We want a reception and guide robot for hospital lobbies: a friendly figure on wheels, with a head, arms and a big screen, that greets visitors, answers questions and walks them to the right door. It doesn't carry or hand over anything. Plan on 1,000 a year, at €4,000 each to build, with tooling paid back inside three years. It has to use our 21.5 inch upright touch monitor (cover glass 310 x 604 mm, VESA 100 mount). All of the glass should sit between 550 and 1,350 mm above the floor, for people standing and in wheelchairs. It should turn its head at least 60 degrees either way towards whoever is talking.

Keep it inside 600 x 600 mm on plan, arms included, under 1.75 m tall and under 85 kg. It leads at 0.8 m/s or better, turns round in an 800 mm aisle, and copes with 1:12 ramps, 10 mm sills and 30 mm lift gaps. It must notice people and feet in its way. Staff walking behind must be able to stop it, and it must then hold on the ramp with the power off. If it dies in a corridor, one person has to be able to wheel it away. People will lean on it: 50 N at 1.2 m, from any side, mustn't topple it. An arm should take 200 N when somebody hangs on it.

It runs eight hours on a charge at an average of 105 W, then recharges within ten hours on our existing dock. That gives 29.4 V at 5 A through two sprung contacts, 107 and 135 mm above the floor, and has an infrared beacon. A technician should be able to swap the battery on site in 15 minutes with the robot standing up. Floors are hard and indoors, and the robot gets wiped down daily.

## Design

**What the lobby asks of it**

I budget 82 kg, or 804 N, with the centre of mass about 387 mm up and 12 mm behind the drive axle.

- Ramp: 804 N / 12 = 67 N.
- Leaning visitor: 50 N x 1.2 m = 60 N m.
- Energy: 105 W x 8 h = 840 Wh.

**Decisions**

1. **Drive wheels in the middle, a caster near each corner.** The base then turns within a 650 mm circle. With the driven wheels at the rear casters' place, the front corners would sweep about 960 mm, too much for the aisle.

2. **Hub motors.** A gearmotor would lie inboard of its wheel, where I want the battery. Hub motors leave 312 mm between the axle blocks and need no gearing. The ramp takes 67 N x 0.085 m / 2 = 2.8 N m a wheel, against 8 rated. A sill takes about 10 N m while casters climb it, and 379 N x 0.036 m = 14 N m when the drive wheels do so on their stops, against 16 peak.

3. **Sprung drive wheels.** Six wheels on a rigid chassis would leave the driven ones hanging at the foot of a ramp. There they must drop 153 x 207 / 360 / 12 = 7.3 mm, so they get 10 mm of droop. Two springs a wheel, squeezed 19 mm at 3.6 N/mm, give 137 N. With the carrier's own weight, each tyre presses with 173 N. At a friction of 0.7 the pair grips with 243 N. Upward travel is only 2 mm, so that a robot pushed sideways soon rests on its outer wheel.

4. **Brakes sized between the ramp and the tail.** Each hub has a spring-applied 4 N m brake: 2 x 4 / 0.085 = 94 N, against 67 N on the ramp. At 387 mm that makes 36 N m, and the tail lifts at about 80. Without the tail weight it would lift at 50, and a 5 N m brake would reach 51. Down a ramp the controller holds the robot to 0.8 m/s, since from 1 m/s the brakes would need 1.5 m. A release switch behind the rear hatch is fed from ahead of the main relay, so it also works with the robot switched off.

5. **A heavy, low chassis.** The bottom plate and deck are 6 mm steel, 219 mm apart on six aluminium posts. Aluminium plates would be lighter, but the 85 kg limit leaves room for steel, and its weight sits where it resists tipping. A 10 kg steel block hangs under the tail, centred 150 mm behind the axle, with 30 mm of air below it. Without it, the other 72 kg would have their centre of mass 434 mm up and 7 mm ahead of the axle. Facing down the ramp, they would leave 706 N x (153 - 7 - 28 - 36) mm = 58 N m against the leaning visitor's 60, and the robot would topple.

6. **A welded frame inside the torso.** Shells that carried the monitor would need thick walls and would have to stay on during service. Four 20 x 20 x 2 mm tubes carry everything instead. The leaning visitor puts 45 N m on their feet, about 16 MPa if the four share it without help from the cross plates. They bend back 15 degrees at 640 mm.

7. **A screen that leans with the frame.** The glass runs from 625 to 1,208 mm. At 1 m, its centre faces a point 1,185 mm up, near a seated eye. A standing eye at 1.6 m is 19 degrees off square; on an upright screen it would be 34. Shoulders and a 234 mm head above it bring the height to 1,550 mm.

8. **Fixed arms, one moving neck.** Nothing is handed over, so shoulder motors would only add cost. The arms are lit covers on steel yokes bolted to the frame. The head turns 70 degrees each way through a 2:1 spur pair. Taking 2.5 kg at 130 mm, reaching 60 degrees/s in 0.2 s needs 0.22 N m, against 1.8 rated. A 50 N push at the middle of the head loads the upper neck bearing with about 240 N, against a static rating near 2.6 kN.

9. **Sensing in layers.** A laser scanner looks through a slot 214 to 248 mm up, over about 250 degrees. Five sonar pairs sit above it and a depth camera below. A contact edge from 25 mm up finds feet. Two infrared rangers look backward and find the dock's beacon. The controller slows the robot to a creep of 0.1 m/s before anything it sees in its path is within braking distance. It reverses only at that creep, and never on a ramp.

10. **Seven groups of lithium cells in series.** They charge to the dock's 29.4 V. A 35 Ah pack would hold 882 Wh, and fall short after 5 per cent wear. Thirteen 3.5 Ah cells in each group give 45.5 Ah, or 1,147 Wh, and still 917 when worn to 80 per cent. The 91 cells stand in 13 rows of 7. The pack lies on the bottom plate and slides out backward.

**How 1,000 a year and €4,000 settle the processes**

- *Shells, ABS:* injection moulded, mostly 3.5 mm thick, drafted, with slides for most side holes; the rest are drilled. Thermoforming has cheaper tools, but every opening would need trimming and every boss bonding. Lips lie under the main seams, so a wet cloth doesn't push water straight in.
- *Lenses, arm lights, visor, hatch:* moulded polycarbonate.
- *Plates and brackets:* laser-cut steel, 2, 4 or 6 mm, bent where needed and zinc plated. Stamping dies wouldn't pay back.
- *Tail weight:* flame-cut from 35 mm steel, drilled, counterbored and zinc plated.
- *Torso frame:* bent tube and laser-cut plates, welded in a jig and powder coated.
- *Axle blocks and caps:* milled aluminium. The bush seats are reamed in one set-up.
- *Posts, spacers, neck housing and spindle:* turned aluminium. The guide rods are ground steel, the suspension springs coiled wire, and the charging contacts turned brass, nickel plated.
- *Neck gears:* hobbed, a steel wheel and a brass pinion.
- *Boards:* power, controller, face, and one light strip used eight times.

**Bought**

Hub motors, casters, battery, portable battery for the jack, motor driver, 12 V converter, two computers, monitor, scanner, cameras, sonars, rear rangers, contact edge, neck servo, amplifier, speakers, microphones, card reader, fan, switches, bearings and fasteners.

**Getting leads past moving parts**

Motor leads leave through the hollow axles, with slack for the suspension. The torso's leads run from the deck up the rear frame posts, to which they are tied. The face lead goes up the neck's 17 mm bore and twists with the head. The arm lights plug in at the lower yoke.

**Building from the floor up**

1. Bottom plate: caster seats, casters, nose posts, contact edge, tail weight, deck posts and guide rods.
2. Clamp the axles, with the cap screws at 5 N m because the axles are hollow. Fit blocks, springs and bridges, then hold the casters down on a level floor and set the 2 mm stops.
3. Battery clamp with driver and power board; sensor bracket; skirt; deck with the sonar brow.
4. Deck electronics, base cover with hip band, then the frame through their openings.
5. Neck, computer, audio, torso front, monitor, waist cover and shoulders.
6. Back panel with yokes and arms, then the head.
7. Service panel, battery, rear skirt, rear cover and hatch.

For a battery swap the hatch pulls off its magnets. Two screws free the rear cover, four the rear skirt and two the battery stop.

**Check against the brief**

- Plan 600 x 600: met, 543 long and 545 wide over the arms.
- Height: met, 1,550 mm. Mass: to be weighed; 82 kg in the budget, and about 84 by rough densities, which leaves 1 to 3 kg for stronger brakes and a rear edge.
- Glass height: met, 625 to 1,208 mm. Monitor: met, on its VESA 100 holes.
- Head turn: met, 70 degrees each way.
- Speed: met, 1 m/s. Aisle: met, 650 mm.
- Ramp: met on paper, driving and holding. Over the crest the wheels reach their 2 mm stops, and the robot rocks on them.
- Sill: to be tested. I estimate about 230 N, against 243 N of grip, so a wet floor may defeat it. Larger casters, front and rear, or tyres with more wet grip, have to be settled before release.
- Lift gap: to be tested; about 100 N if crossed square. The caster wheels are 24 mm wide and could drop in if the robot turned there, so the controller must keep it straight.
- Noticing people and feet: forward, to be tested; backward, missed. The contact edge closes after 1.5 mm and only confirms a touch at creeping speed. The rear has just two rangers, too high for feet. It needs a second contact edge below a shortened rear skirt, slim enough to pass the casters at the corners and clear of the dock. Its section has to be worked out, since the casters swivel within a few millimetres of the skirt there.
- Stopping from behind: the button is 1.22 m up the back. The brakes need about 0.4 m from 1 m/s on the level, and 1 m from 0.8 m/s down the ramp. To be tested.
- Wheeling away: the push it takes isn't shown, and has to be measured. The release switch frees the wheels while the pack has charge; a flat pack needs a charger in the jack. A corridor may have no socket, so each robot comes with a portable 90 Wh battery for the jack, kept at the reception desk. It gives 29.4 V at up to 2 A, of which the brakes take 0.6 A, and lasts 90 / 59 = 1.5 h at full output.
- Leaning: missed on the ramp, where the robot rolls; on the level, to be tested. On the level the tail lifts at about 80 N m, the inner casters at about 76 and the nose at 67 or more, against 60. Facing down the ramp, the tail does lift, and the robot pitches until the drive wheels reach the end of their droop. Pitch and slope move the centre of mass 25 and 32 mm forward, which leaves 804 N x (153 + 12 - 25 - 32) mm = 87 N m against 60, so it shouldn't topple. But 67 + 50 N overcomes the brakes' 94. Brakes of 6 N m would hold 141 N; whether the hubs have room for them has to be settled with their maker. The lean leaves just (87 - 60) / 0.153 = 176 N on the drive tyres, which grip with about 123 N at 0.7, so tyre grip there and on the sill has to be tested. Facing up the ramp, the rear casters stand 207 mm back and leave more grip; after reversing they would stand at 167 and leave too little, hence no reversing there.
- Arm load of 200 N: to be tested, mainly at the plastic cover's inserts.
- Eight hours: to be tested. To last until it is down to 80 per cent, the pack must start with 840 / 0.8 = 1,050 Wh, or 42 Ah, plus what stays in it at the 21 V cut-off. It starts with 1,147 Wh. Worn to 917, it can spare 917 - 840 = 77 Wh, or 8 per cent, for the cut-off.
- Recharge: a day's 840 Wh is 33.3 Ah, and takes 33.3 / 5 = 6.7 h plus the final taper; an empty pack takes 45.5 / 5 = 9.1 h plus taper; to be tested. Whatever stays switched on at the dock takes its share of the 5 A, and has to be added.
- Dock contacts: met, at 107 and 135 mm.
- Daily wiping: to be tested. The hatch and the back panel behind the arms have open holes, which need drip guards inside. The ABS and polycarbonate have to be checked against the hospital's disinfectants.
- Battery swap: eight screws; time to be tested.
- Cost and tooling payback: not costed; a priced parts list and tool quotes must come first. Fixed arms, hub motors, laser-cut steel and the shared light strip serve them.

**Not yet in the model**

- Holding up release: stronger brakes, the rear edge, the drip guards, and larger casters or grippier tyres for wet sills.

design.py (build123d, millimetres) builds the pieces and their assembly, and ends with product, the parts list, where each made piece names the folder of its shop programs. Its other words: bodies: what moves as one, the first standing still; joins: how the copies of a body hold; joints: a tree, each at 0 in the pose drawn; holds_by: the pair that keeps a setting, or hand, or load; loose: taken away before the rest moves; stops: copies that meet at the end of a range; couples: gears, screws, belts and cables; rolls: how it runs on the floor; springs: their two ends; cables: drawn only; order: each copy with the way it comes from, and how far; show: about six seconds of the product at work; along: threaded on before the wire is fixed; yearly: how many are made in a year; spec: the ratings, loads, sizes and flows of such a product; drives: what moves each axis; tolerances: datums, sizes and fits that matter, by piece. Part 1 of 4:

FILE: design.py
"""Lobby reception guide robot. +x is forward, -y its right side; the origin is on the floor between the drive wheels."""

import math
from bisect import bisect
from functools import cache, partial
from itertools import accumulate
from typing import NamedTuple

from build123d import *


X, Y, Z = Vector(1, 0, 0), Vector(0, 1, 0), Vector(0, 0, 1)
SIDES = (1, -1)  # left, right
ON_FLOOR = (Align.CENTER, Align.CENTER, Align.MIN)
HANGING = (Align.CENTER, Align.CENTER, Align.MAX)
ORIGIN = [(0, 0)]
CLEAR = {3: 3.4, 4: 4.5, 6: 6.6, 8: 9}  # clearance holes; a hole at a screw's own size is tapped


def tan(degrees):
    return math.tan(math.radians(degrees))


def both_sides(*points):
    return [(x, side * y) for x, y in points for side in SIDES]


def across(*points):
    return [(side * x, y) for x, y in points for side in SIDES]


def grid(x, y, dx, dy):
    return [(x + i * dx / 2, y + j * dy / 2) for i in SIDES for j in SIDES]


def ring(radius, *angles):
    return [(radius * math.cos(math.radians(a)), radius * math.sin(math.radians(a))) for a in angles]


# ---------------------------------------------------------------- sizes: shells
WALL, THIN_WALL, ARM_WALL = 3.5, 3, 2.5
SEAM = 0.8  # gap between two shells
REBATE, BOND = 1.6, 0.1  # depth of the seat of a lens, visor or band, and its bond line
LAP, LIP = 6, REBATE + 0.3  # at a seam, the lip of one shell lies in a rebate under the other: its length, and its depth below the skin
DRAFT, PIN_DRAFT, SHUT_OFF = 1, 0.6, 2.5
BOSS_D, INSERT, INSERT_FLANGE = 9.4, (5, 8), (8, 0.8)  # boss for an M4 heat-set insert, whose flange takes the clamping force
SMALL_BOSS = (6, 2.3)  # outside and pilot for 2.9 tapping screws
SHELL_HOLE = 5.5  # for M4 screws into long mouldings, whose shrinkage scatters
WELL_D, WELL_FLOOR = 10, 3  # sunk boss for an M4 head
LIMITER, LIMITER_FLANGE, LIMITER_WELL, LIMITER_GRIP = (10, 7), (13, 1), 14, 0.04  # a steel sleeve carries an M6 head through the floor of its well: outside and bore

BASE_REAR, BASE_FRONT, BASE_HALF = -269, 267, 250
BASE_REAR_R, BASE_FRONT_R = 105, 135
SKIRT_BOTTOM, SKIRT_TOP = 25, 290
TAIL_X, TAIL_LEAN = -164, 3  # the seam of the rear skirt and rear cover, which come off for battery, fuses and computer
BUMPER_FROM, BUMPER_TOP, EDGE_AHEAD = 62, 47, 3
SLOT_FLOOR, SLOT_CEILING, SLOT_EDGE_R, SLOT_COVE_R = 214, 248, 8, 9
SLOT_APEX, SLOT_APEX_HALF, SLOT_END = 158, 45, 25  # the V-shaped wall behind the scanner
SLOT_CUPS, SLOT_CUP = both_sides((62, 226)), (16, 6, 5)  # a round recess in each end of the slot's floor: across, deep, its drain
SCANNER_X, SCANNER_D = 198, 62
SONAR_Z, SONAR_D, SONAR_PITCH, SONAR_SIDE_X, SONAR_CORNER_ANGLE = 270, 14, 26, 70, 35
DEPTH_Z, DEPTH_PITCH, DEPTH_D = 188, 28, 12
LENS_H, LENS_LAP = 22, 3
CORNER_LENS_Z, CORNER_LENS_END = 122, 25  # it follows the front corner, and ends this far from its centre along x and y
REAR_LENS_Z, REAR_LENS_L = 226, 312
CONTACT_Z, CONTACT_D = (107, 135), 16
SKIRT_SCREWS, SKIRT_GATE = both_sides((-135, 218), (-40, 215), (40, 185)), (-10, 0)
TAIL_SCREWS, TAIL_GATE, TAIL_WINDOW = both_sides((-240, 75), (-190, 212)), (-240, 0), (-120, 0, 200, 280)  # in the rear skirt's top
SKIRT_WINDOWS = [(-100, 0, 88, 150), (84, 0, 128, 90), (-75, 160, 138, 56), (-75, -160, 138, 56)]  # x, y, length, width
BROW_SCREWS = both_sides((232, 75), (140, 200))
NOSE_POSTS, NOSE_SEAT = both_sides((238, 100)), 204  # the slot's floor is screwed to two posts, which take a knock on the nose into the bottom plate

# Rows: height, rear, front, half width, then the rear and the front corners' radii along x and y.
COVER_ROWS = [(280, -264.5, 262.5, 245.5, 100, 100, 130, 130), (390, -262, 260, 243, 100, 100, 126, 126), (425, -254, 259, 241, 102, 102, 124, 124),
              (485, -218, 258, 234, 106, 106, 122, 122), (545, -170, 256, 218, 110, 110, 120, 120)]
BAND_ROWS = [(360, -266, 259.5, 243, 100, 100, 124, 124), (410, -228, 258, 239, 104, 104, 120, 120), (505, -152, 256, 229, 108, 108, 105, 105),
             (585, -91, 254, 214, 104, 116, 90, 90), (665, -38, 252, 190, 90, 130, 80, 80)]
COVER_TOP = [(420, 345), (280, 370), (164, 398), (73, 423), (-28, 456), (-109, 486), (-220, 522), (-420, 580)]  # seen from the side
BAND_TOP = [(420, 345), (280, 401), (186, 447), (126, 488), (55, 546), (-5, 604), (-60, 660), (-420, 1060)]
COVER_WINDOW, BAND_WINDOW = (-105, 224, 140, 25), (-12, 224, 168, 40)  # rear, front, half width, corner radius
COVER_SCREWS, COVER_SEAT = both_sides((60, 157), (170, 157)), 382
BAND_SCREWS = [(x, side * 60, z) for x, z in ((239, 394), (-122, 518)) for side in SIDES]
HATCH_Z, HATCH_L, HATCH_H, HATCH_R = 456, 312, 60, 20
HATCH_MAGNETS, MAGNET, FINGER_HOLE = [(0, 0), *across((80, 0))], (6, 3), 28
REAR_SENSOR_D, REAR_SENSOR_L, REAR_SENSOR_OUT, REAR_SENSOR_HOLE = 12, 45, 23, 15  # each stands out of the service panel into a hole of its own in the hatch
LUG_SCREWS, LUG = across((104, 460)), (18, 2.5)  # y, z, then width and thickness: they hold the rear cover, behind the hatch
COVER_LIP_TOP, COVER_LIP_HALF = 380, 170  # its lip leaves out the flared corners, so that it pulls straight back

LEAN, SCREEN_X, SCREEN_Z = 15, 231, 625  # the face of the torso, and the lower edge of its glass
CHEST = Plane((SCREEN_X, 0, SCREEN_Z), x_dir=Y, z_dir=X.rotate(Axis.Y, -LEAN))  # X across, Y up the screen, Z out of it
SPLIT_LEAN, SPLIT_X, SPLIT_Z = 9, 73, 878  # the seam between the torso's front and back
SIDE_LIP = (510, 1190)  # from and to, along that seam
FRONT_DRAFT, BACK_DRAFT = 1.2, 2
SHOULDER_Z, TORSO_HALF = 1258, 212
GLASS_W, GLASS_L, GLASS_R, GLASS_T = 310, 604, 6, 3
PANEL_SIZE, SCREEN_V, GASKET_T, GASKET_FREE = (292, 500), GLASS_L / 2, 2, 3  # the monitor behind the glass


def face_x(z):
    return SCREEN_X - (z - SCREEN_Z) * tan(LEAN)


def split_x(z):
    return SPLIT_X - (z - SPLIT_Z) * tan(SPLIT_LEAN)


# Rows: height, front or rear, half width at the seam, the corner's radii along x and y.
FRONT_ROWS = [(390, 257, 238, 108, 118), (470, 256, 232, 94, 98), (530, 251.5, 227, 82, 76), (570, face_x(570) - 0.6, 225, 76, 64), (600, face_x(600), 223, 74, 58), (700, face_x(700), 218, 72, 52),
              (850, face_x(850), TORSO_HALF, 66, 46), (1050, face_x(1050), TORSO_HALF, 54, 46), (1275, face_x(1275), TORSO_HALF, 40, 46)]
BACK_ROWS = [(440, -50, 234, 100, 130), (560, -49, 226, 96, 130), (640, -47, 221, 90, 132), (700, -45, 218, 84, 138), (782, -53, 214, 80, 150), (850, -64, TORSO_HALF, 78, 160),
             (1035, -102, TORSO_HALF, 80, 170), (1141, -134, TORSO_HALF, 86, 165), (1204, -165, TORSO_HALF, 108, 140), (1275, -199, TORSO_HALF, 130, 110)]
PANEL_CORNER = [(split_x(1195), 1195), (4, 1234), (-30, SHOULDER_Z)]  # the grey panel's edge rounds the top of the arm
PANEL_FOOT = [(split_x(838), 838), (-420, 280)]  # and falls away to the waist
PANEL_HEEL = [(split_x(866), 866), (70, 836), (52, 807)]  # the blend between the two, under the arm
FRONT_SCREWS = across((172, 110), (172, 340), (172, 570), (70, -110))  # on CHEST
PANEL_SCREWS, WAIST_SCREWS, WAIST_TABS = across((84, 604), (84, 317)), across((158, 112)), across((60, 205))  # on CHEST
WAIST_LAND = -262  # on CHEST: a flat, 3 wide, on the waist cover's lower edge takes its gate
STOP_V, STOP_SEAT, STOP_HOLE = 676, -228, 22.5  # on CHEST; the hole is that of 22 mm panel buttons, IEC 60947-5-1
GRILLE_S, GRILLE_PITCH, GRILLE_D = 165, 7, 5  # speaker and air holes behind each arm

NECK_X, COLLAR_Z, COLLAR_D, NECK_D = -48, 1306, 152, 96
CAP_ROWS = [(1252, -193, 63, 212, 130, 112, 44, 48), (1262, -191, 60.5, 209, 130, 112, 44, 48), (1274, -186, 56, 196, 128, 110, 48, 52), (1287, -172, 49, 166, 118, 104, 58, 62),
            (1298, -152, 42, 126, 98, 90, 74, 74), (COLLAR_Z, -132, 36, 86, 80, 80, 80, 80)]
POD_FRONT, POD_W, POD_Z, CAMERA_Z, CAMERA_D, MIC_Y, MIC_D = 60.5, 84, 1304, 1288, 12, 27, 6
CAP_SCREWS = grid(NECK_X, 0, 50, 116)
CAP_RIBS, CAP_RIB_TIP = both_sides((-55, 205.6), (-5, 208.4)), SHOULDER_Z - 5  # they stand inside the top edges of the back panel and the torso's front
COLLAR_SCREWS = ring(62, 0, 90, 180, 270)

HEAD_X, HEAD_Z = -32, 1432  # the middle of the seam between its halves
FACE = Plane((HEAD_X, 0, HEAD_Z), x_dir=Z, z_dir=X)  # X up, Z forward
NAPE = Plane((HEAD_X, 0, HEAD_Z), x_dir=Z, z_dir=-X)  # X up, Z backward
# Rows: distance from the seam, bottom, top, half width, fullness (0.7 is an ellipse).
FACE_ROWS = [(-6, -116.2, 118.2, 136.2, 1), (16, -115.4, 117, 135.3, 1), (44, -114, 112, 131, 1), (70, -107, 98, 118, 1), (85, -94, 81, 101, 1), (95, -70, 59, 75, 0.95),
             (101, -37, 27, 38, 0.9), (102.5, -15, 5, 11, 0.9)]
NAPE_ROWS = [(-6, -116.2, 118.2, 136.2, 1), (16, -115, 117, 135.2, 0.98), (43, -111, 113, 132, 0.94), (91, -97, 99, 118, 0.87), (132, -71, 73, 88, 0.8),
             (156, -36, 38, 42, 0.75), (159, -8, 10, 10, 0.75)]
VISOR_W, VISOR_H, VISOR_R, VISOR_UP = 240, 176, 72, 3
EAR_R, EAR_BACK, EAR_UP, DISC_D, DISC_T = 48, 54, 1, 68, 1.6
EAR_L = 72  # the length of the band's oval ends
EARS = [Plane((HEAD_X - EAR_BACK, 0, HEAD_Z + EAR_UP), x_dir=-X, z_dir=Y * side) for side in SIDES]
DISC_PEGS, DISC_PEG_D, DISC_PEG_TIP = both_sides((0, 15)), 3, 128  # on EARS
FACE_WINDOW = (72, 146)
FACE_SCREWS, FACE_SEAT = grid(0, 0, 96, 150), 52  # on FACE
FACE_BOARD, FACE_BOARD_SCREWS, FACE_BOARD_SEAT = (76, 176), grid(0, 0, 40, 164), 72  # on FACE
NAPE_SCREWS, NAPE_SEAT, HEAD_LAP = both_sides((0, 72)), 120, 3  # on NAPE

ARM_TOP, ARM_LEAN, ARM_L, ARM_HALF = (-62, 1226), 12.5, 400, 40
ARM_STANDOFF = 41  # from the back panel to the arm's seam
ARM_SCREWS, ARM_SPACER_D, ARM_LEAD_R, ARM_LEAD_D = (52, 340), 30, 8.5, 6.5  # places along the arm; the lead passes the upper spacer with its JST GH plug on
ARM_SPIGOT, ARM_NOSE_D = (26, 8), 8  # each spacer reaches through the back panel to a steel yoke, and through the arm's light to the insert in its cover
YOKE_H, YOKE_HALF, YOKE_TAB = 50, 126, 21  # a strap on edge: its height, half of its flat middle, and how far its tabs reach behind and ahead of the arm's screw
YOKE_RETURN, YOKE_SOCKET = 36, (24, 14)  # the lower one's ends turn inward and hold the lights' sockets: how far in from the tab, and how far up
ARM_LEAD = ARM_SCREWS[0] + ARM_LEAD_R
ARM_COVER_ROWS = [(-3, -0.1), (4, 0.3), (11, 4), (17, 13), (20.5, 26), (21.5, 35)]  # height, step in from the outline
ARM_LIGHT_ROWS = [(-3, -0.1), (4, 0.3), (10, 2.5), (14, 9)]
STRIP, STRIP_HOLES, BOARD_T = (120, 12), 110, 1.6  # light strip
ARM_STRIPS, REAR_STRIPS = (140, 266), (-72, 72)

# ---------------------------------------------------------------- sizes: chassis, all
PLATE_T, PLATE_Z, SHEET, SHEET_R = 6, 65, 2, 2
PLATE_INSET, TRIM = 8, (4, 6, 1.5)  # a rubber trim on the bottom plate's front edge presses on the skirt: its nose, then the depth and thickness of its legs
FLOOR_Z, DECK_Z = PLATE_Z + PLATE_T, SKIRT_TOP + PLATE_T  # top faces of the bottom plate and the deck
DECK_POSTS, POST_D = both_sides((-178, 108), (-50, 108), (105, 72)), 16
CASTERS, CASTER_HOLES, CASTER_WHEEL_D, CASTER_TRAIL = both_sides((173, 155), (-187, 177)), 46, 75, 20
CASTER_SWEEP, CASTER_WELL = 60.5, 100  # the room that a caster needs to swivel, and its hole in the bottom plate
SEAT_R, SEAT_LEG_R, SEAT_LEGS, SEAT_LOBE = 42, 57, (0, 120, 240), 9  # each caster hangs under a seat, which stands over that hole on three spacers
BUMPER_PLATE_Z, BUMPER_SPACERS = 34, both_sides((243, 82), (112, 228))
EDGE_LEAD, EDGE_LEAD_Z, EDGE_LEAD_D = (226, 0), 42, 10  # the contact edge's lead leaves its middle and rises through a bushed hole, away from wheels and casters
TAIL_WEIGHT_X, TAIL_WEIGHT, TAIL_WEIGHT_BORE = -150, (184, 200, 35), (11, 10.5)  # 10 kg under the bottom plate, between the rear casters; its screws' heads are sunk
TAIL_WEIGHT_SCREWS = grid(TAIL_WEIGHT_X, 0, 150, 130)
WHEEL_D, WHEEL_W, WHEEL_Y, AXLE_D, AXLE_FLATS, AXLE_END = 170, 46, 215, 17, 14, 150
AXLE_Z, BUMP, DROOP = WHEEL_D / 2, 2, 10  # a wheel follows dips of 10, but meets its stop after 2, and then carries a leaning robot
ROD_X, ROD_Y, ROD_D, BUSH_D, BUSH_L, BUSH_OVERSIZE, BLOCK = 55, 172, 12, 14, 15, 0.04, (140, 32, 50)
AXLE_WASHER = (26, WHEEL_Y - WHEEL_W / 2 - ROD_Y - BLOCK[1] / 2)  # between the axle's shoulder and the block: it sets the track, and keeps the tyre clear
AXLE_CAP, AXLE_SCREWS, AXLE_SLOT, CLAMP_GAP = (54, 32, 19), grid(0, 0, 36, 16), AXLE_D + 0.2, 0.5  # the cap's screws are tightened evenly to 5 N m, since the axle is hollow
SPRING_WIRE, SPRING_D, SPRING_COILS, SPRING_L, SPRING_FREE = 2.2, 21, 10, 50, 69  # 3.6 N/mm: with its own weight, each wheel presses with 173 N
BRIDGE_Z = AXLE_Z + BLOCK[2] + SPRING_L
BATTERY, BATTERY_X, BATTERY_PLAY = (270, 150, 80), -80, 1.5  # it slides out backward from under its clamp
PAD, LINER = (100, 20, 5), (240, 20, BATTERY_PLAY)  # 8 mm foam at its ends and 2 mm along its top and sides, drawn as squeezed
CLAMP_Z = FLOOR_Z + BATTERY[2] + BATTERY_PLAY + SHEET
CLAMP_SCREWS, CLAMP_FOOT, CLAMP_FLAP = grid(BATTERY_X, 0, 220, 176), 97, (120, 40)
KEEPER_X, KEEPER = BATTERY_X - BATTERY[0] / 2 - PAD[2], (120, 42, 24)  # the battery stop: its inner face; width, height, foot
KEEPER_SCREWS = both_sides((KEEPER_X - 14, 40))
CLINCH_M8, CLINCH_M6, STUD = (10.5, 12.7, 5.5, 1.4), (8.7, 11, 4, 0.9), (4, 12)  # hole, body, height, shank; thread and length
DRIVER, DRIVER_X, DRIVER_HOLES = (97, 142, 31), 5, (60, 130)
POWER_BOARD, POWER_X, POWER_HOLES, STANDOFF_H = (140, 140), -142, (130, 130), 8
SENSOR_Z, SENSOR_FROM, SENSOR_TO, SENSOR_HALF = 175, 164, 251, 50
SENSOR_FEET, SCANNER_HOLES, DEPTH_X, DEPTH_HOLES = both_sides((180, 64), (215, 64)), 44, 242, 45
NAV, NAV_X, NAV_HOLES = (170, 170, 44), -100, (140, 186)
CONVERTER, CONVERTER_AT, CONVERTER_HOLES = (74, 74, 32), (-120, -160), 86
CONTROLLER, CONTROLLER_AT, CONTROLLER_HOLES = (110, 90), (-115, 160), (100, 80)
FAN, FAN_X, FAN_HOLES = 80, 105, 71.5
GROMMETS, LOOM_D, SONAR_LEADS = [(42, 0), *both_sides((-28, 160))], 30, both_sides((95, 200))
FRAME_WINDOW = (86, 128, 176)  # in the foot: middle, length, width
SERVICE_X, SERVICE_TOP, SERVICE_HALF, SERVICE_SCREWS = -214, 467, 115, both_sides((-196, 70))
POWER_PLUGS = {"battery": (61, 29), "driver": (-61, -24), "converter": (-7, 16), "contacts": (21.5, -8), "jack": (45.5, -8), "switch": (8, 15), "stop": (10, -62), "controller": (-20, -62),
               "left brake": (32, -62), "right brake": (44, -62), "release": (30, -26)}
CONTROLLER_PLUGS = {"supply": (-37, 28), "navigation": (-24, 28), "computer": (-13, 28), "monitor": (-33, 39.5), "amplifier": (-17, 39.5), "fan": (-1, 28), "scanner": (9, 28),
                    "base lights": (19, 28), "arm lights": (29, 28), "servo": (37, 39.5), "face": (50, 17), "host": (50, 5), "driver": (50, -6), "bumper": (50, -17), "power": (30, -39.5),
                    "rear 1": (-36, -39.5), "rear 2": (-24, -39.5), **{f"sonar {k}": (13 * k - 40, -29) for k in range(1, 6)}}
STRIP_PLUGS, FACE_PLUG, MAIN_FUSE_AT = ((-4.5, -2.4), (4.5, -2.4)), (-24, 0), (46, 47)
BATTERY_LEAD = (-60, 132)  # y, z
SWITCH_AT, RELEASE_AT, JACK_AT, REAR_SENSORS = (-30, 452), (30, 452), (0, 441), across((58, 452))  # -y, z

# ---------------------------------------------------------------- sizes: torso frame and neck, all
TUBE, TUBE_WALL, TUBE_CORNER, TUBE_R, FRAME_T = 20, 2, 3, 80, 4
FRAME_X, FRAME_Y, KNEE_Z, FRAME_RISE = (170, 40), 110, 640, 624  # the posts stand upright to the knee, then lean with the screen
FOOT_X, FOOT_SIZE, FOOT_BOLTS, FOOT_DOWELS = 105, (226, 270), 200, [(105, 115), (85, -115)]
FOOT_Z, FOOT_SCREWS = DECK_Z + PLATE_T, grid(FOOT_X, 0, FOOT_BOLTS, FOOT_BOLTS)
FRONT_U, REAR_U = (CHEST.to_local_coords(Vector(x, 0, KNEE_Z)).Z + side * TUBE / 2 for x, side in zip(FRAME_X, SIDES))  # outer faces of the posts, on CHEST
VESA = 100
PC, PC_V, PC_HOLES = (150, 100, 28), 460, (166, 80)
AMP, AMP_V, AMP_HOLES = (90, 60, 22), 150, 104
READER, READER_V, READER_HOLES = (90, 60, 20), -62, 104
SPEAKER, SPEAKER_AT, SPEAKER_HOLES = (40, 100, 108), (160, 465), 116
SHELF_Z, SHELF_FROM, SHELF_TO, SHELF_LEADS, SHELF_BORE = SHOULDER_Z + 1, -140, 26, 85, 24
NECK_BEARING, HOUSING_D, HOUSING_BORE, HOUSING_FLANGE, HOUSING_TOP = (25, 37, 7), 46, 33, (70, 8), 1298
HOUSING_SCREWS, HEAD_RANGE, STOP_R = ring(29, 45, 135, 225, 315), 70, 29
STOP_PINS = ring(STOP_R, 96, 264)  # the gear's pin meets them 2 degrees past the range
SPINDLE_FROM, SPINDLE_TO, SPINDLE_D, SPINDLE_BORE, SPINDLE_FLANGE, SPINDLE_SCREWS = 1226, 1362, 28, 17, (58, 6), ring(22, 45, 135, 225, 315)
MODULE, WHEEL_TEETH, PINION_TEETH, BACKLASH, GEAR_Z, GEAR_W, HUB_H = 1, 72, 36, 0.1, 1238, 10, 10
CENTRE_PLAY = 0.15  # the servo stands this much further out, so that the teeth never bind
SERVO_X = NECK_X + MODULE * (WHEEL_TEETH + PINION_TEETH) / 2 + CENTRE_PLAY
SERVO, SERVO_SHAFT, SERVO_SCREWS = (24, 45, 34), 6, [(0, -18), (0, 39)]


# ---------------------------------------------------------------- lofted skins
def resampled(rows, count):
    """Rows at even steps, on curves that pass through the given ones and never overshoot them."""
    steps = [math.hypot(b[0] - a[0], max(abs(v - u) for u, v in zip(a[1:4], b[1:4]))) for a, b in zip(rows, rows[1:])]
    rates = [[(v - u) / h for u, v in zip(a, b)] for a, b, h in zip(rows, rows[1:], steps)]
    slopes = [rates[0], *([2 * p * q / (p + q) if p * q > 0 else 0 for p, q in zip(a, b)] for a, b in zip(rates, rates[1:])), rates[-1]]
    run, out = [0, *accumulate(steps)], []
    for s in (run[-1] * i / (count - 1) for i in range(count)):
        k = min(bisect(run, s), len(steps)) - 1
        h, t = steps[k], (s - run[k]) / steps[k]
        out.append([(1 + 2 * t) * (1 - t) ** 2 * a + t * (1 - t) ** 2 * h * p + t * t * (3 - 2 * t) * b + t * t * (t - 1) * h * q
                    for a, b, p, q in zip(rows[k], rows[k + 1], slopes[k], slopes[k + 1])])
    return out


def read_off(curve, at):
    """The value of a curve of rising (place, value) pairs."""
    k = min(max(bisect([p[0] for p in curve], at), 1), len(curve) - 1)
    (a, u), (b, v) = curve[k - 1], curve[k]
    return u + (v - u) * (at - a) / (b - a)


def inset_rows(rows, wall, count, lid=False):
    """The rows of the surface that lies one wall further in; with lid, it ends one wall below the last row."""
    if not wall:
        return resampled(rows, count)
    fine = resampled(rows, 8 * (count - 1) + 1)
    near = [(fine[max(k - 1, 0)], fine[min(k + 1, len(fine) - 1)]) for k in range(len(fine))]
    curves = []
    for column, way in ((1, wall), (2, -wall), (3, -wall)):
        tilts = [math.atan2(b[column] - a[column], b[0] - a[0]) for a, b in near]
        curves.append([(row[0] - way * math.sin(t), row[column] + way * math.cos(t)) for row, t in zip(fine, tilts)])
    levels = [p[0] for p in curves[2][::8]]
    if lid:
        levels = [levels[0] + (z - levels[0]) * (rows[-1][0] - wall - levels[0]) / (levels[-1] - levels[0]) for z in levels]
    rest = [[(row[0], row[column]) for row in fine] for column in range(1, len(rows[0]))]
    out = []
    for z in levels:
        inner, outer = [read_off(c, z) for c in curves], [read_off(c, z) for c in rest]
        gaps = [abs(a - b) for a, b in zip(inner, outer)]
        corners = [max(r - gap, 1) for r, gap in zip(outer[3:], (gaps[0], gaps[2], gaps[1], gaps[2]))] if len(outer) > 4 else outer[3:]
        out.append((z, *inner, *corners))
    return out


def quadrant(start, corner, end, fullness=math.sqrt(0.5)):
    return Edge.make_bezier(start, corner, end, weights=[1, fullness, 1])


def rounded_section(z, rear, front, half, rear_x, rear_y, front_x, front_y, draft=0):
    """A level section with four elliptic corners; with draft, its sides slant through the torso's seam."""
    side = lambda x: half - tan(draft) * (x - split_x(z))
    left = [[(front, side(front) - front_y), (front, side(front)), (front - front_x, side(front - front_x))],
            [(rear + rear_x, side(rear + rear_x)), (rear, side(rear)), (rear, side(rear) - rear_y)]]
    corners = [[(x, y, z) for x, y in c] for c in left] + [[(x, -y, z) for x, y in c[::-1]] for c in left[::-1]]
    return Wire([edge for a, b in zip(corners, corners[1:] + corners[:1]) for edge in (quadrant(*a), Edge.make_line(a[2], b[0]))])


def oval_section(z, low, high, half, fullness):
    mid = (low + high) / 2
    ends = [(high, 0, z), (mid, half, z), (low, 0, z), (mid, -half, z)]
    corners = [(high, half, z), (low, half, z), (low, -half, z), (high, -half, z)]
    return Wire([quadrant(a, c, b, fullness) for a, c, b in zip(ends, corners, ends[1:] + ends[:1])])


def lofted(rows, wall=0, count=24, lid=False, section=rounded_section, **shape):
    return Solid.make_loft([section(*row, **shape) for row in inset_rows(rows, wall, count, lid)])


@cache
def cover_body(wall=0):
    return lofted(COVER_ROWS, wall)


@cache
def front_body(wall=0):
    rows = [(z, split_x(z) - 90, x, half, 12, 12, rx, ry) for z, x, half, rx, ry in FRONT_ROWS]
    return on_chest(lofted(rows, wall, 32, draft=FRONT_DRAFT))


@cache
def back_body(wall=0):
    rows = [(z, x, split_x(z) + 40, half, rx, ry, 12, 12) for z, x, half, rx, ry in BACK_ROWS]
    return on_chest(lofted(rows, wall, 32, draft=-BACK_DRAFT))


@cache
def face_body(wall=0):
    return lofted(FACE_ROWS, wall, lid=True, section=oval_section)


@cache
def nape_body(wall=0):
    return lofted(NAPE_ROWS, wall, lid=True, section=oval_section)


def arm_body(steps, wall=0):
    rows = [(z, step, ARM_L - step, ARM_HALF - step, 46 - step, ARM_HALF - step - 2, 220 - 2 * step, ARM_HALF - step - 2) for z, step in steps]
    return lofted(rows, wall, lid=True)


def on_chest(shape):
    return shape.transform_shape(CHEST.forward_transform)


def side_prism(*runs):
    """A shape seen from the side, right through the robot. Each run of points is a line or a smooth curve; lines join the runs."""
    with BuildPart() as prism:
        with BuildSketch(Plane.XZ):
            with BuildLine():
                for run, following in zip(runs, runs[1:] + runs[:1]):
                    if len(run) > 1:
                        Spline(*run) if len(run) > 2 else Line(*run)
                    Line(run[-1], following[0])
            make_face()
        extrude(amount=400, both=True)
    return prism.part


def shifted(points, dx=0, dz=0):
    return [(x + dx, z + dz) for x, z in points]


def under(curve, dz=0):
    return side_prism(shifted(curve, dz=dz), [(curve[-1][0], 0), (curve[0][0], 0)])


def over(curve, dz=0):
    return side_prism(shifted(curve, dz=dz), [(curve[-1][0], 1600), (curve[0][0], 1600)])


def beyond(z, way=1):
    """All that lies above a level, or below it."""
    return Pos(0, 0, z + way * 1000) * Box(3000, 3000, 2000)


def window(plane, length, width, radius, start, end, taper=0):
    """A rounded prism along a plane's normal."""
    return extrude(plane.offset(start) * RectangleRounded(length, width, radius), end - start, taper=-taper)


# ---------------------------------------------------------------- moulded features
class Form(NamedTuple):
    """A moulded shell: skin less room, within keep. The core forms room and bosses, the cavity the dents, and each slide its side cuts."""
    skin: Solid
    room: Solid
    keep: Solid
    bosses: list = []
    dents: list = []
    slides: list = []  # (direction, cuts)
    machined: list = []

    def hollow(self):
        return self.room.cut(*self.bosses) if self.bosses else self.room


def shell_of(form):
    """Builds a moulded shell, feature by feature, in the current part."""
    add(form.skin)
    add(form.keep, mode=Mode.INTERSECT)
    for dent in form.dents:
        add(dent, mode=Mode.SUBTRACT)
    add(form.hollow(), mode=Mode.SUBTRACT)
    for cut in [*(cut for _, cuts in form.slides for cut in cuts), *form.machined]:
        add(cut, mode=Mode.SUBTRACT)


def pin(x, y, start, end, d, draft=PIN_DRAFT):
    """A drafted round along z: d across at start, growing toward end."""
    plane = Plane((x, y, start), z_dir=Z if end > start else -Z)
    length = abs(end - start)
    return Solid.make_cone(d / 2, d / 2 + length * tan(draft), length, plane) if draft else Solid.make_cylinder(d / 2, length, plane)


def insert_hole(x, y, mouth, end):
    """From the face of the insert's flange, which lies flush in a recess."""
    steps = ((INSERT_FLANGE[0] + 0.2, INSERT_FLANGE[1]), INSERT)
    return pin(x, y, mouth, end, INSERT[0] - 0.2, -PIN_DRAFT).fuse(*(pin(x, y, mouth, mouth + math.copysign(depth, end - mouth), d, 0) for d, depth in steps))


def boss(x, y, tip, root):
    """A boss that stands on the wall at root and is cored down to it; the flange of its insert stands proud, and ends at tip."""
    return pin(x, y, tip + math.copysign(INSERT_FLANGE[1], root - tip), root, BOSS_D) - insert_hole(x, y, tip, root)


def small_boss(x, y, tip, root):
    return pin(x, y, tip, root, SMALL_BOSS[0]) - pin(x, y, tip, root, SMALL_BOSS[1], -PIN_DRAFT)


def well_wall(x, y, seat, top, d=WELL_D):
    """A sunk boss from inside: its underside lies on the seat."""
    return pin(x, y, seat, top, d + 2 * ARM_WALL, DRAFT)


def well(x, y, seat, top, d=WELL_D, hole=CLEAR[4], floor=WELL_FLOOR):
    """A sunk boss from outside: the room for the head, and the screw's hole."""
    way = 1 if top > seat else -1
    return pin(x, y, seat + way * floor, top, d, DRAFT) + pin(x, y, seat - way, seat + way * (floor + 1), hole, 0)


def rib(start, end, tip, root, thickness=1.6):
    """A drafted rib between two points, from its free edge at tip to the wall."""
    run = Vector(*end) - Vector(*start)
    plane = Plane(Vector(*start, tip) + run / 2, x_dir=run, z_dir=Z if root > tip else -Z)
    return extrude(plane * Rectangle(run.length, thickness), abs(root - tip), taper=-PIN_DRAFT)


def rebate(plane, length, width, radius, floor, opening=LENS_LAP):
    """The seat of an inlay, and the window inside it."""
    return [window(plane, length, width, radius, 0, 400) - floor, window(plane, length - 2 * opening, width - 2 * opening, radius - opening, 0, 400)]


def inlay(skin, back, plane, length, width, radius, bosses=(), depth=0):
    """A lens, hatch or visor that lies flush in its rebate, in the plane's own coordinates."""
    skin, back = (shape.transform_shape(plane.forward_transform) for shape in (skin, back))
    outside = beyond(-50) - window(Plane.XY, length - SEAM, width - SEAM, radius - SEAM / 2, -100, 400)
    return Form(skin, back, beyond(depth), list(bosses), [outside])


def opening(rear, front, half, radius):
    """The window that the frame passes through."""
    return window(Plane(((rear + front) / 2, 0, 0)), front - rear, 2 * half, radius, 300, 700)


# ---------------------------------------------------------------- base shells
def base_plan(inset=0):
    with BuildSketch() as plan:
        with Locations(((BASE_REAR + BASE_FRONT) / 2, 0)):
            Rectangle(BASE_FRONT - BASE_REAR - 2 * inset, 2 * (BASE_HALF - inset))
        fillet(plan.vertices().group_by(Axis.X)[0], BASE_REAR_R - inset)
        fillet(plan.vertices().group_by(Axis.X)[-1], BASE_FRONT_R - inset)
    return plan.sketch


def slot_plan(back=0):
    """The scanner's field, with its V-shaped wall set back."""
    slant = (SLOT_APEX - SLOT_END) / (BASE_HALF - SLOT_APEX_HALF)
    end, apex, half = SLOT_END - 50 * slant - back * math.hypot(1, slant), SLOT_APEX - back, BASE_HALF + 50
    corner = half - (apex - end) / slant
    with BuildSketch() as plan:
        Polygon((end, -half), (350, -half), (350, half), (end, half), (apex, corner), (apex, -corner), align=None)
    return plan.sketch


def taper_at(z):
    return (z - SKIRT_BOTTOM) * tan(DRAFT)


def tail(dx=0):
    """All that lies behind the seam of the rear skirt and rear cover, moved forward by dx."""
    return side_prism([(TAIL_X + dx - (z - SKIRT_TOP) * tan(TAIL_LEAN), z) for z in (0, 700)], [(-500, 700), (-500, 0)])


def outer_edges(part, z):
    """The edges at a level that run round the outside of the base."""
    return [e for e in part.edges().filter_by_position(Axis.Z, z - 0.01, z + 0.01) if abs(e.center().Y) > BASE_HALF - 15 or e.geom_type == GeomType.CIRCLE or e.center().X > BASE_FRONT - 15]


@cache
def skirt_blank(wall=0):
    with BuildPart() as blank:
        extrude(Plane.XY.offset(SKIRT_BOTTOM - 10) * base_plan(wall - 10 * tan(DRAFT)), SKIRT_TOP - SKIRT_BOTTOM + 10 - wall, taper=DRAFT)
    return blank.part


def skirt_body(wall=0):
    with BuildPart() as slot:  # its floor blends into the wall behind the scanner
        extrude(Plane.XY.offset(SLOT_FLOOR - wall) * slot_plan(wall), 100, dir=Z, taper=-DRAFT)
        fillet([e for e in slot.edges().group_by(Axis.Z)[0] if e.center().X < SCANNER_X and abs(e.center().Y) < BASE_HALF], SLOT_COVE_R + wall)
    with BuildPart() as body:
        add(skirt_blank(wall))
        add(slot.part, mode=Mode.SUBTRACT)
        fillet(outer_edges(body, SLOT_FLOOR - wall), SLOT_EDGE_R - wall)
    return body.part


CORNER = Vector(BASE_FRONT - BASE_FRONT_R, BASE_HALF - BASE_FRONT_R)  # centre of the left front corner
CORNER_LENSES = [Plane((CORNER.X, side * CORNER.Y, CORNER_LENS_Z), x_dir=Y.rotate(Axis.Z, side * 45), z_dir=X.rotate(Axis.Z, side * 45)) for side in SIDES]
REAR_LENS = Plane((BASE_REAR + BASE_FRONT_R, 0, REAR_LENS_Z), x_dir=-Y, z_dir=-X)
CORNER_STRIP_SEAT, REAR_STRIP_SEAT = 111, 121  # on the lenses' planes
HATCH, SERVICE = (Plane((SERVICE_X, 0, z), x_dir=-Y, z_dir=-X) for z in (HATCH_Z, 0))


def corner_light(side, inset=0):
    """The room of a corner lens: round at both ends, and open toward the front for the mould's slide."""
    x, y = CORNER.X + CORNER_LENS_END, CORNER.Y + CORNER_LENS_END
    size = (400 - 2 * inset, LENS_H - 2 * inset, 8 - inset)
    return window(Plane((0, side * (y + 200), CORNER_LENS_Z), x_dir=Y, z_dir=X), *size, 0, 500) & window(Plane((x + 200, 0, CORNER_LENS_Z), x_dir=X, z_dir=Y * side), *size, 0, 500)


def contact_place(z):
    return Plane((BASE_REAR + taper_at(z), 0, z), x_dir=Y, z_dir=(-X).rotate(Axis.Y, DRAFT))


@cache
def skirt_form():
    floor, top, (cup_d, cup_depth, drain) = skirt_blank(REBATE), SKIRT_TOP - WALL, SLOT_CUP
    keep = beyond(SKIRT_BOTTOM) - side_prism([(BUMPER_FROM - 3, 0), (BUMPER_FROM, BUMPER_TOP)], [(500, BUMPER_TOP), (500, 0)]) - tail(SEAM / 2)
    bosses = [pin(x, y, top - 8, SKIRT_TOP, BOSS_D) for x, y in SKIRT_SCREWS]
    bosses += [rib((x, y0), (x, y1), top - 9, SKIRT_TOP) for x, y0, y1 in ((-150, -260, 260), (6, -260, -114), (6, -86, 86), (6, 114, 260))]
    bosses += [rib((SLOT_APEX - 50, y), (280, y), NOSE_SEAT + 0.5, SLOT_FLOOR - 1) & extrude(slot_plan(2), 300, dir=Z) for _, y in NOSE_POSTS]
    bosses += [well_wall(x, y, NOSE_SEAT, SLOT_FLOOR - 1, LIMITER_WELL) for x, y in NOSE_POSTS]
    bosses += [well_wall(x, y, SLOT_FLOOR - cup_depth - WELL_FLOOR, SLOT_FLOOR - 1, cup_d) for x, y in SLOT_CUPS]
    dents = [insert_hole(x, y, SKIRT_TOP, top - 9) for x, y in SKIRT_SCREWS]
    dents += [pin(x, y, top - 1, SKIRT_TOP + 1, POST_D + 4) for x, y in DECK_POSTS[2:]] + [pin(x, y, top - 1, SKIRT_TOP + 1, WELL_D) for x, y in COVER_SCREWS[:2]]
    dents += [window(Plane((x, y, top)), length, width, 12, -1, 6) for x, y, length, width in SKIRT_WINDOWS]
    dents += [pin(x, y, top - 1, SKIRT_TOP + 1, CLINCH_M8[1] + 4) for x, y in FOOT_SCREWS[2:]]
    dents += [pin(SCANNER_X, 0, SLOT_FLOOR - 5, SLOT_FLOOR + 1, SCANNER_D + 4)]
    dents += [well(x, y, SLOT_FLOOR - cup_depth - WELL_FLOOR, SLOT_FLOOR + 1, cup_d, drain) for x, y in SLOT_CUPS]
    dents += [well(x, y, NOSE_SEAT, SLOT_FLOOR + 1, LIMITER_WELL, LIMITER[0]) for x, y in NOSE_POSTS]
    eyes = [Solid.make_cylinder(DEPTH_D / 2, 200, Plane((BASE_FRONT - 20, k * DEPTH_PITCH, DEPTH_Z), z_dir=X)) for k in (-1, 0, 1)]
    slides = [(X, [*eyes, *(corner_light(side) - floor for side in SIDES), *(corner_light(side, LENS_LAP) for side in SIDES)])]
    return Form(skirt_body(), skirt_body(WALL) + (floor & tail(LAP + SEAM)), keep, bosses, dents, slides)


def make_skirt():
    form = skirt_form()
    with BuildPart() as skirt:
        shell_of(form)
    return skirt.part


@cache
def rear_skirt_form():
    top, (x, y, length, width) = SKIRT_TOP - WALL, TAIL_WINDOW
    skin = (skirt_blank() & tail(-SEAM / 2)) + (skirt_blank(LIP) & tail(LAP))
    dents = [window(Plane((x, y, top)), length, width, 20, -1, 6)]  # open to the front, so that it passes the deck's posts
    dents += [insert_hole(x, y, SKIRT_TOP, top - 9) for x, y in TAIL_SCREWS]
    bosses = [pin(x, y, top - 8, SKIRT_TOP, BOSS_D) for x, y in TAIL_SCREWS]
    studs = [Solid.make_cylinder(CLEAR[6] / 2, 200, Plane((BASE_REAR + 20, 0, z), z_dir=-X)) for z in CONTACT_Z]
    slides = [(-X, [cut & tail(-20) for cut in (*rebate(REAR_LENS, REAR_LENS_L, LENS_H, 8, skirt_blank(REBATE)), *studs)])]
    return Form(skin, skirt_blank(WALL) & tail(LAP), beyond(SKIRT_BOTTOM), bosses, dents, slides)


def make_rear_skirt():
    form = rear_skirt_form()
    with BuildPart() as skirt:
        shell_of(form)
    return skirt.part


def brow_body(wall=0):
    with BuildPart() as body:
        plan = base_plan(taper_at(SKIRT_TOP + 5) + wall) & slot_plan((SKIRT_TOP - SLOT_FLOOR) * tan(DRAFT) - SEAM - wall)
        extrude(Plane.XY.offset(SKIRT_TOP + 5) * plan, SKIRT_TOP + 5 - SLOT_CEILING - wall, dir=-Z, taper=DRAFT)
        fillet(outer_edges(body, SLOT_CEILING + wall), SLOT_EDGE_R - wall)
    return body.part


def sonar_places():
    """Each sonar pair's plane on the outside of the brow: X along the wall, Z outward."""
    inset = taper_at(SKIRT_TOP) + (SKIRT_TOP - SONAR_Z) * tan(DRAFT)
    spots = [(Vector(BASE_FRONT - inset, 0), 0)]
    for side in SIDES:
        spots += [(Vector(CORNER.X, side * CORNER.Y) + X.rotate(Axis.Z, side * SONAR_CORNER_ANGLE) * (BASE_FRONT_R - inset - 0.8), side * SONAR_CORNER_ANGLE),
                  (Vector(SONAR_SIDE_X, side * (BASE_HALF - inset)), side * 90)]
    return [Plane(spot + Z * SONAR_Z, x_dir=Y.rotate(Axis.Z, angle), z_dir=X.rotate(Axis.Z, angle)) for spot, angle in spots]


SONAR_HOLES = [plane.shift_origin(plane.from_local_coords((side * SONAR_PITCH / 2, 0, 0))) for plane in sonar_places() for side in SIDES]


@cache
def brow_form():
    bosses = [boss(x, y, SKIRT_TOP, SLOT_CEILING) for x, y in BROW_SCREWS]
    holes = [Solid.make_cylinder(SONAR_D / 2, 12, plane.offset(-8)) for plane in SONAR_HOLES]
    return Form(brow_body(), brow_body(THIN_WALL), beyond(SKIRT_TOP, -1), bosses, machined=holes)


def make_sonar_brow():
    form = brow_form()
    with BuildPart() as brow:
        shell_of(form)
    return brow.part


@cache
def cover_blank(wall=0):
    return cover_body(wall) & under(COVER_TOP, -1.06 * wall)  # its top slopes by 19 degrees


@cache
def cover_form():
    skin = cover_blank().fuse(*(pin(x, y, z, z - 34, WELL_D + 2 * ARM_WALL, DRAFT) for x, y, z in BAND_SCREWS))
    room = cover_blank(WALL).fuse(cover_blank(REBATE) & tail(LAP + SEAM), *(pin(x, y, z - WELL_FLOOR, z - 40, WELL_D, DRAFT) for x, y, z in BAND_SCREWS))
    bosses = [well_wall(x, y, COVER_SEAT, 450) for x, y in COVER_SCREWS]
    dents = [well(x, y, COVER_SEAT, 450) for x, y in COVER_SCREWS] + [pin(x, y, z - 4, z + 1, CLEAR[4], 0) for x, y, z in BAND_SCREWS]
    return Form(skin, room, beyond(SKIRT_TOP + SEAM) - tail(SEAM / 2), bosses, [*dents, opening(*COVER_WINDOW)])


def make_base_cover():
    form = cover_form()
    with BuildPart() as cover:
        shell_of(form)
    return cover.part


LUG_TIP = LUG_SCREWS[0][1] - LUG[0] / 2
LUG_BACK = (SERVICE_TOP - LUG_TIP) * tan(PIN_DRAFT)  # the drafted lugs touch the service panel at its top edge
LUG_SEAT = LUG_BACK + LUG[1] + LUG[0] / 2 * tan(PIN_DRAFT)


@cache
def rear_cover_form():
    corners = beyond(COVER_LIP_TOP) - Box(1000, 2 * COVER_LIP_HALF, 2000)
    skin = (cover_blank() & tail(-SEAM / 2)) + (cover_blank(LIP) & (tail(LAP) - corners))
    (width, thickness), x = LUG, SERVICE_X - LUG_BACK - LUG[1] / 2
    lugs = [rib((x, y - width / 2), (x, y + width / 2), LUG_TIP, z + 34, thickness) for y, z in LUG_SCREWS]
    seat, hole = rebate(HATCH.offset(-30), HATCH_L, HATCH_H, HATCH_R, cover_body(REBATE), 5)
    screw_holes = [Solid.make_cylinder(SHELL_HOLE / 2, 10, SERVICE.shift_origin(SERVICE.from_local_coords(at)).offset(-5)) for at in LUG_SCREWS]
    return Form(skin, cover_blank(WALL) & tail(LAP), beyond(SKIRT_TOP + SEAM), lugs, [], [(-X, [seat, hole.cut(*lugs)])], screw_holes)


def make_rear_cover():
    form = rear_cover_form()
    with BuildPart() as cover:
        shell_of(form)
    return cover.part


@cache
def band_form():
    bosses = [boss(x, y, z, z + 60) for x, y, z in BAND_SCREWS]
    skin, room = lofted(BAND_ROWS) & under(BAND_TOP), lofted(BAND_ROWS, WALL) & under(BAND_TOP, -WALL - 1)
    return Form(skin, room, over(COVER_TOP, SEAM / 2), bosses, [opening(*BAND_WINDOW)])


def make_hip_band():
    form = band_form()
    with BuildPart() as band:
        shell_of(form)
    return band.part


def strip_bosses(seat, *centres):
    return [small_boss(c + side * STRIP_HOLES / 2, 0, seat, BASE_FRONT_R) for c in centres for side in SIDES]


def corner_lens_form():
    shapes = (skirt_blank(), skirt_blank(REBATE - BOND), corner_light(1, SEAM / 2))
    return Form(*(shape.transform_shape(CORNER_LENSES[0].forward_transform) for shape in shapes), strip_bosses(CORNER_STRIP_SEAT, 0))


def make_corner_lens():
    form = corner_lens_form()
    with BuildPart() as lens:
        shell_of(form)
    return lens.part


def rear_lens_form():
    return inlay(skirt_blank(), skirt_blank(REBATE - BOND), REAR_LENS, REAR_LENS_L, LENS_H, 8, strip_bosses(REAR_STRIP_SEAT, *REAR_STRIPS), 112)


def make_rear_lens():
    form = rear_lens_form()
    with BuildPart() as lens:
        shell_of(form)
    return lens.part


def hatch_form():
    d, height = MAGNET
    sockets = [pin(x, y, 0.2, 40, d + 3) - pin(x, y, 0, height, d + 0.1, 0) - pin(x, y, 0, 40, d - 1, -PIN_DRAFT) for x, y in HATCH_MAGNETS]
    form = inlay(cover_body(), cover_body(REBATE - BOND), HATCH, HATCH_L, HATCH_H, HATCH_R, sockets, -25)
    finger_hole = pin(SWITCH_AT[0], SWITCH_AT[1] - HATCH_Z, 0, 60, FINGER_HOLE, SHUT_OFF)  # reaches the power switch, and pulls the hatch off
    eyes = [pin(y, z - HATCH_Z, 15, 60, REAR_SENSOR_HOLE, SHUT_OFF) for y, z in REAR_SENSORS]
    return form._replace(dents=[*form.dents, finger_hole, *eyes])


def make_service_hatch():
    form = hatch_form()
    with BuildPart() as hatch:
        shell_of(form)
    return hatch.part


# ---------------------------------------------------------------- torso shells, on CHEST
SCREEN_WINDOW = (GLASS_W + 2 * SEAM, GLASS_L + 2 * SEAM, GLASS_R + SEAM)
GLASS_SEAT, SCREEN_OPENING = -GLASS_T - GASKET_T, (PANEL_SIZE[0] + 2, PANEL_SIZE[1] + 10)
PLATE_U, RAIL_U, YOKE_U = FRONT_U + FRAME_T, REAR_U - FRAME_T, REAR_U - 2 * FRAME_T  # outer faces of the screen plate, the rear plate and the yokes' flanges


def panel_region(gap):
    """The grey back panel, seen from the side, with a gap all round."""
    top = [(PANEL_CORNER[-1][0] - 2 * gap, SHOULDER_Z), (-420, SHOULDER_Z)]
    return side_prism(shifted(PANEL_CORNER[:-1], -gap) + top[:1], top[1:], shifted(PANEL_FOOT[1:], -gap, gap / 2), shifted(PANEL_HEEL[::-1], -gap, gap / 2))


def side_lap(low, high, gap=0):
    """The strip behind the seam of the torso's sides in which the front's lip lies; its ends are cut on the slant."""
    return on_chest(side_prism([(split_x(z) + 2, z) for z in (low - 2 * gap, high + 2 * gap)], [(split_x(z) - LAP - gap, z) for z in (high - LAP, low + LAP)]))


def above_waist(shift):
    """All that lies above the grey panel's lower edge, moved into the panel."""
    (x0, z0), (x1, z1) = shifted(PANEL_FOOT, -shift, shift / 2)
    return on_chest(side_prism([(x1, z1), (2 * x0 - x1, 2 * z0 - z1)], [(x1, 2 * z0 - z1)]))


@cache
def front_form():
    corner = shifted(PANEL_CORNER, SEAM / 2)
    ahead = side_prism([(split_x(300) + SEAM / 2, 300)], corner, [(corner[-1][0] - 20, 1400), (500, 1400)], [(500, 300)])
    bosses = [boss(x, y, PLATE_U, 5) for x, y in FRONT_SCREWS]
    bosses += [rib((-150, v), (150, v), -22, 5) for v in (-18, -145)]
    screen, (width, length, radius) = Plane((0, SCREEN_V, 0)), SCREEN_WINDOW
    bosses += [window(screen, width + 2 * THIN_WALL, length + 2 * THIN_WALL, radius + THIN_WALL, GLASS_SEAT - THIN_WALL, -1, DRAFT)]
    dents = [on_chest(beyond(SHOULDER_Z)), window(screen, *SCREEN_WINDOW, GLASS_SEAT, 10, DRAFT)]
    keep = on_chest(ahead - under(BAND_TOP, SEAM)) + (back_body(LIP) & side_lap(*SIDE_LIP))
    return Form(front_body(), front_body(WALL), keep, bosses, dents, machined=[window(screen, *SCREEN_OPENING, 4, -12, 10)])


def make_torso_front():
    form = front_form()
    with BuildPart() as front:
        shell_of(form)
    return front.part


def arm_place(side):
    """On the back panel's flat side, at the top of an arm: X down the arm, Z outward."""
    x, z = ARM_TOP
    outward = Vector(-tan(BACK_DRAFT), side, -tan(BACK_DRAFT) * tan(SPLIT_LEAN)).normalized()
    down = (-Z).rotate(Axis.Y, -ARM_LEAN)
    return Plane((x, side * (TORSO_HALF - tan(BACK_DRAFT) * (split_x(z) - x)), z), x_dir=down - outward * down.dot(outward), z_dir=outward)

@cache
def panel_form():
    bosses = [well_wall(x, y, YOKE_U, -260, LIMITER_WELL) for x, y in PANEL_SCREWS] + [well_wall(0, STOP_V, STOP_SEAT + WELL_FLOOR, -260, 46)]
    bosses += [rib((-100, v), (100, v), RAIL_U - 12, -260) for v in (370, 510)]
    dents = [well(x, y, YOKE_U, -260, LIMITER_WELL, LIMITER[0]) for x, y in PANEL_SCREWS] + [pin(0, STOP_V, STOP_SEAT, -260, 46, DRAFT)]
    slides = []
    for side in SIDES:
        holes = [(s, 0, ARM_SPIGOT[0] + 1.2) for s in ARM_SCREWS] + [(GRILLE_S + i * GRILLE_PITCH, side * j * GRILLE_PITCH, GRILLE_D) for i in range(8) for j in range(-3, 2)]
        spots = [(CHEST.to_local_coords(arm_place(side).from_local_coords((s, t, -2))) - X * side * 8, d) for s, t, d in holes]
        slides.append((X * side, [Solid.make_cylinder(d / 2, 200, Plane(spot, z_dir=X * side)) for spot, d in spots]))
    room = back_body(WALL) + (back_body(REBATE) & (side_lap(SKIRT_TOP, SIDE_LIP[1], SEAM) + (beyond(-500) - above_waist(LAP + SEAM))))
    return Form(back_body(), room, on_chest(panel_region(SEAM / 2)), bosses, dents, slides, [pin(0, STOP_V, STOP_SEAT + 5, STOP_SEAT - 5, STOP_HOLE, 0)])


def make_back_panel():
    form = panel_form()
    with BuildPart() as panel:
        shell_of(form)
    return panel.part


@cache
def waist_form():
    behind = side_prism([(split_x(z) - SEAM / 2, z) for z in (300, 1400)], [(-500, 1400), (-500, 300)])
    bosses = [boss(x, y, RAIL_U - SHEET, -260) for x, y in WAIST_SCREWS]
    panel = on_chest(panel_region(-SEAM / 2) + beyond(PANEL_HEEL[0][1] - 11))  # the cover's tip beside the blend is cut off blunt
    dents = [panel - back_body(LIP), panel & above_waist(LAP), on_chest(under(BAND_TOP, SEAM)), beyond(WAIST_LAND, -1)]
    room = back_body(WALL) + (back_body(REBATE) & side_lap(SKIRT_TOP, SIDE_LIP[1], SEAM))
    return Form(back_body(), room, on_chest(behind), bosses, dents)


def make_waist_cover():
    form = waist_form()
    with BuildPart() as waist:
        shell_of(form)
    return waist.part


def arm_cover_form():
    bosses = [boss(s, 0, 0, 30) for s in ARM_SCREWS]
    bosses += [rib((s + way * 4, 0), (s + way * 70, 0), 3, 30, 1.2) for s, way in zip(ARM_SCREWS, (-1, 1))]  # from each boss to the nearer end
    return Form(arm_body(ARM_COVER_ROWS), arm_body(ARM_COVER_ROWS, ARM_WALL), beyond(0), bosses)


def make_arm_cover():
    form = arm_cover_form()
    with BuildPart() as cover:
        shell_of(form)
    return cover.part


ARM_STRIP_SEAT = 2


def arm_light_form():
    bosses = [small_boss(c + side * STRIP_HOLES / 2, 0, ARM_STRIP_SEAT, 16) for c in ARM_STRIPS for side in SIDES]
    dents = [pin(s, 0, 8, 16, CLEAR[ARM_NOSE_D]) for s in ARM_SCREWS] + [pin(ARM_LEAD, 0, 8, 16, ARM_LEAD_D)]
    return Form(arm_body(ARM_LIGHT_ROWS), arm_body(ARM_LIGHT_ROWS, ARM_WALL), beyond(0), bosses, dents)


def make_arm_light():
    form = arm_light_form()
    with BuildPart() as light:
        shell_of(form)
    return light.part


# ---------------------------------------------------------------- shoulders, neck and head
def pod_body(wall=0):
    """The camera's pod under the chin."""
    with BuildPart() as pod:
        with BuildSketch(Plane.XY.offset(SHOULDER_Z + 2 - 2 * wall)):
            with Locations((POD_FRONT - 30, 0)):
                RectangleRounded(60 - 2 * wall, POD_W - 2 * wall, 14 - wall)
        extrude(amount=POD_Z - SHOULDER_Z - 2 + wall, taper=2)
        fillet(pod.edges().group_by(Axis.Z)[-1], 7 - wall)
    return pod.part


CAP_RIM = SHOULDER_Z + SEAM


@cache
def cap_form():
    skin = lofted(CAP_ROWS, 0, 32, True) + (pod_body() & beyond(SHOULDER_Z + 3))
    room = lofted(CAP_ROWS, THIN_WALL, 32, True) + pod_body(THIN_WALL)
    bosses = [well_wall(x, y, SHELF_Z, COLLAR_Z) for x, y in CAP_SCREWS] + [pin(NECK_X + x, y, COLLAR_Z - 9, COLLAR_Z, SMALL_BOSS[0]) for x, y in COLLAR_SCREWS]
    dents = [well(x, y, SHELF_Z, COLLAR_Z + 1) for x, y in CAP_SCREWS] + [pin(NECK_X + x, y, COLLAR_Z - 10, COLLAR_Z + 1, SMALL_BOSS[1] - 0.2) for x, y in COLLAR_SCREWS]
    dents += [pin(NECK_X, 0, COLLAR_Z - 5, COLLAR_Z + 1, NECK_D - 12)]
    eyes = [Solid.make_cylinder(d / 2, 200, Plane((POD_FRONT - 10, y, CAMERA_Z), z_dir=X)) for y, d in ((0, CAMERA_D), (MIC_Y, MIC_D), (-MIC_Y, MIC_D))]
    slot = window(Plane((POD_FRONT - 10, 0, SHOULDER_Z + 10), x_dir=Y, z_dir=X), 56, 3, 1.2, 0, 200)
    ribs = lambda out: [rib((x, y * 0.92), (x, y + math.copysign(out, y)), CAP_RIB_TIP, COLLAR_Z - 20) for x, y in CAP_RIBS]
    return Form(skin, room, beyond(CAP_RIM).fuse(*ribs(0)), bosses + ribs(8), dents, [(X, [*eyes, slot])])


def make_shoulder_cap():
    form = cap_form()
    with BuildPart() as cap:
        shell_of(form)
    return cap.part


COLLAR_H = 26


def collar_body(wall=0):
    with BuildPart() as body:
        with BuildSketch(Plane.XZ):
            brim, neck = COLLAR_D / 2 - wall, NECK_D / 2 - wall
            Polygon((0, -2), (brim + 0.5, -2), (brim - 1, 4.5 - wall), (neck, 4.5 - wall), (neck - 0.5, COLLAR_H - wall), (0, COLLAR_H - wall), align=None)
        revolve(axis=Axis.Z)
    return body.part


def collar_form():
    bosses = [pin(x, y, -1, 4, 8) for x, y in COLLAR_SCREWS]
    dents = [pin(x, y, 2.5, 6, 6.2) + pin(x, y, -1, 3, CLEAR[3], 0) for x, y in COLLAR_SCREWS] + [pin(0, 0, COLLAR_H - 4, COLLAR_H + 1, SPINDLE_FLANGE[0] + 4)]
    return Form(collar_body(), collar_body(2), beyond(0), bosses, dents)


def make_neck_collar():
    form = collar_form()
    with BuildPart() as collar:
        shell_of(form)
    return collar.part


def head_keep(plane):
    """One side of the head's seam, less the opening for the neck; the front half has the lip."""
    d, half = NECK_D + 6, beyond(SEAM / 2)
    neck = pin(NECK_X, 0, COLLAR_Z - 40, COLLAR_Z + 40, d, 0)
    if plane is NAPE:
        neck += extrude(Plane((NECK_X, 0, COLLAR_Z), x_dir=Y, z_dir=X) * Rectangle(d, 80), 30, taper=-SHUT_OFF)
    else:
        half += nape_body(LIP).rotate(Axis.X, 180) & beyond(-HEAD_LAP)
    return half - neck.transform_shape(plane.forward_transform)


VISOR = Plane((VISOR_UP, 0, 0))


def head_front_form():
    bosses = [boss(x, y, FACE_SEAT, 100) for x, y in FACE_SCREWS] + [small_boss(x, y, FACE_BOARD_SEAT, 100) for x, y in FACE_BOARD_SCREWS]
    dents = [window(VISOR, VISOR_H, VISOR_W, VISOR_R, 20, 120) - face_body(REBATE), window(Plane.XY, *FACE_WINDOW, 12, 60, 120)]
    return Form(face_body(), face_body(WALL), head_keep(FACE), bosses, dents)


def make_head_front():
    form = head_front_form()
    with BuildPart() as front:
        shell_of(form)
    return front.part


def visor_form():
    return inlay(face_body(), face_body(REBATE - BOND), VISOR, VISOR_H, VISOR_W, VISOR_R, depth=40)
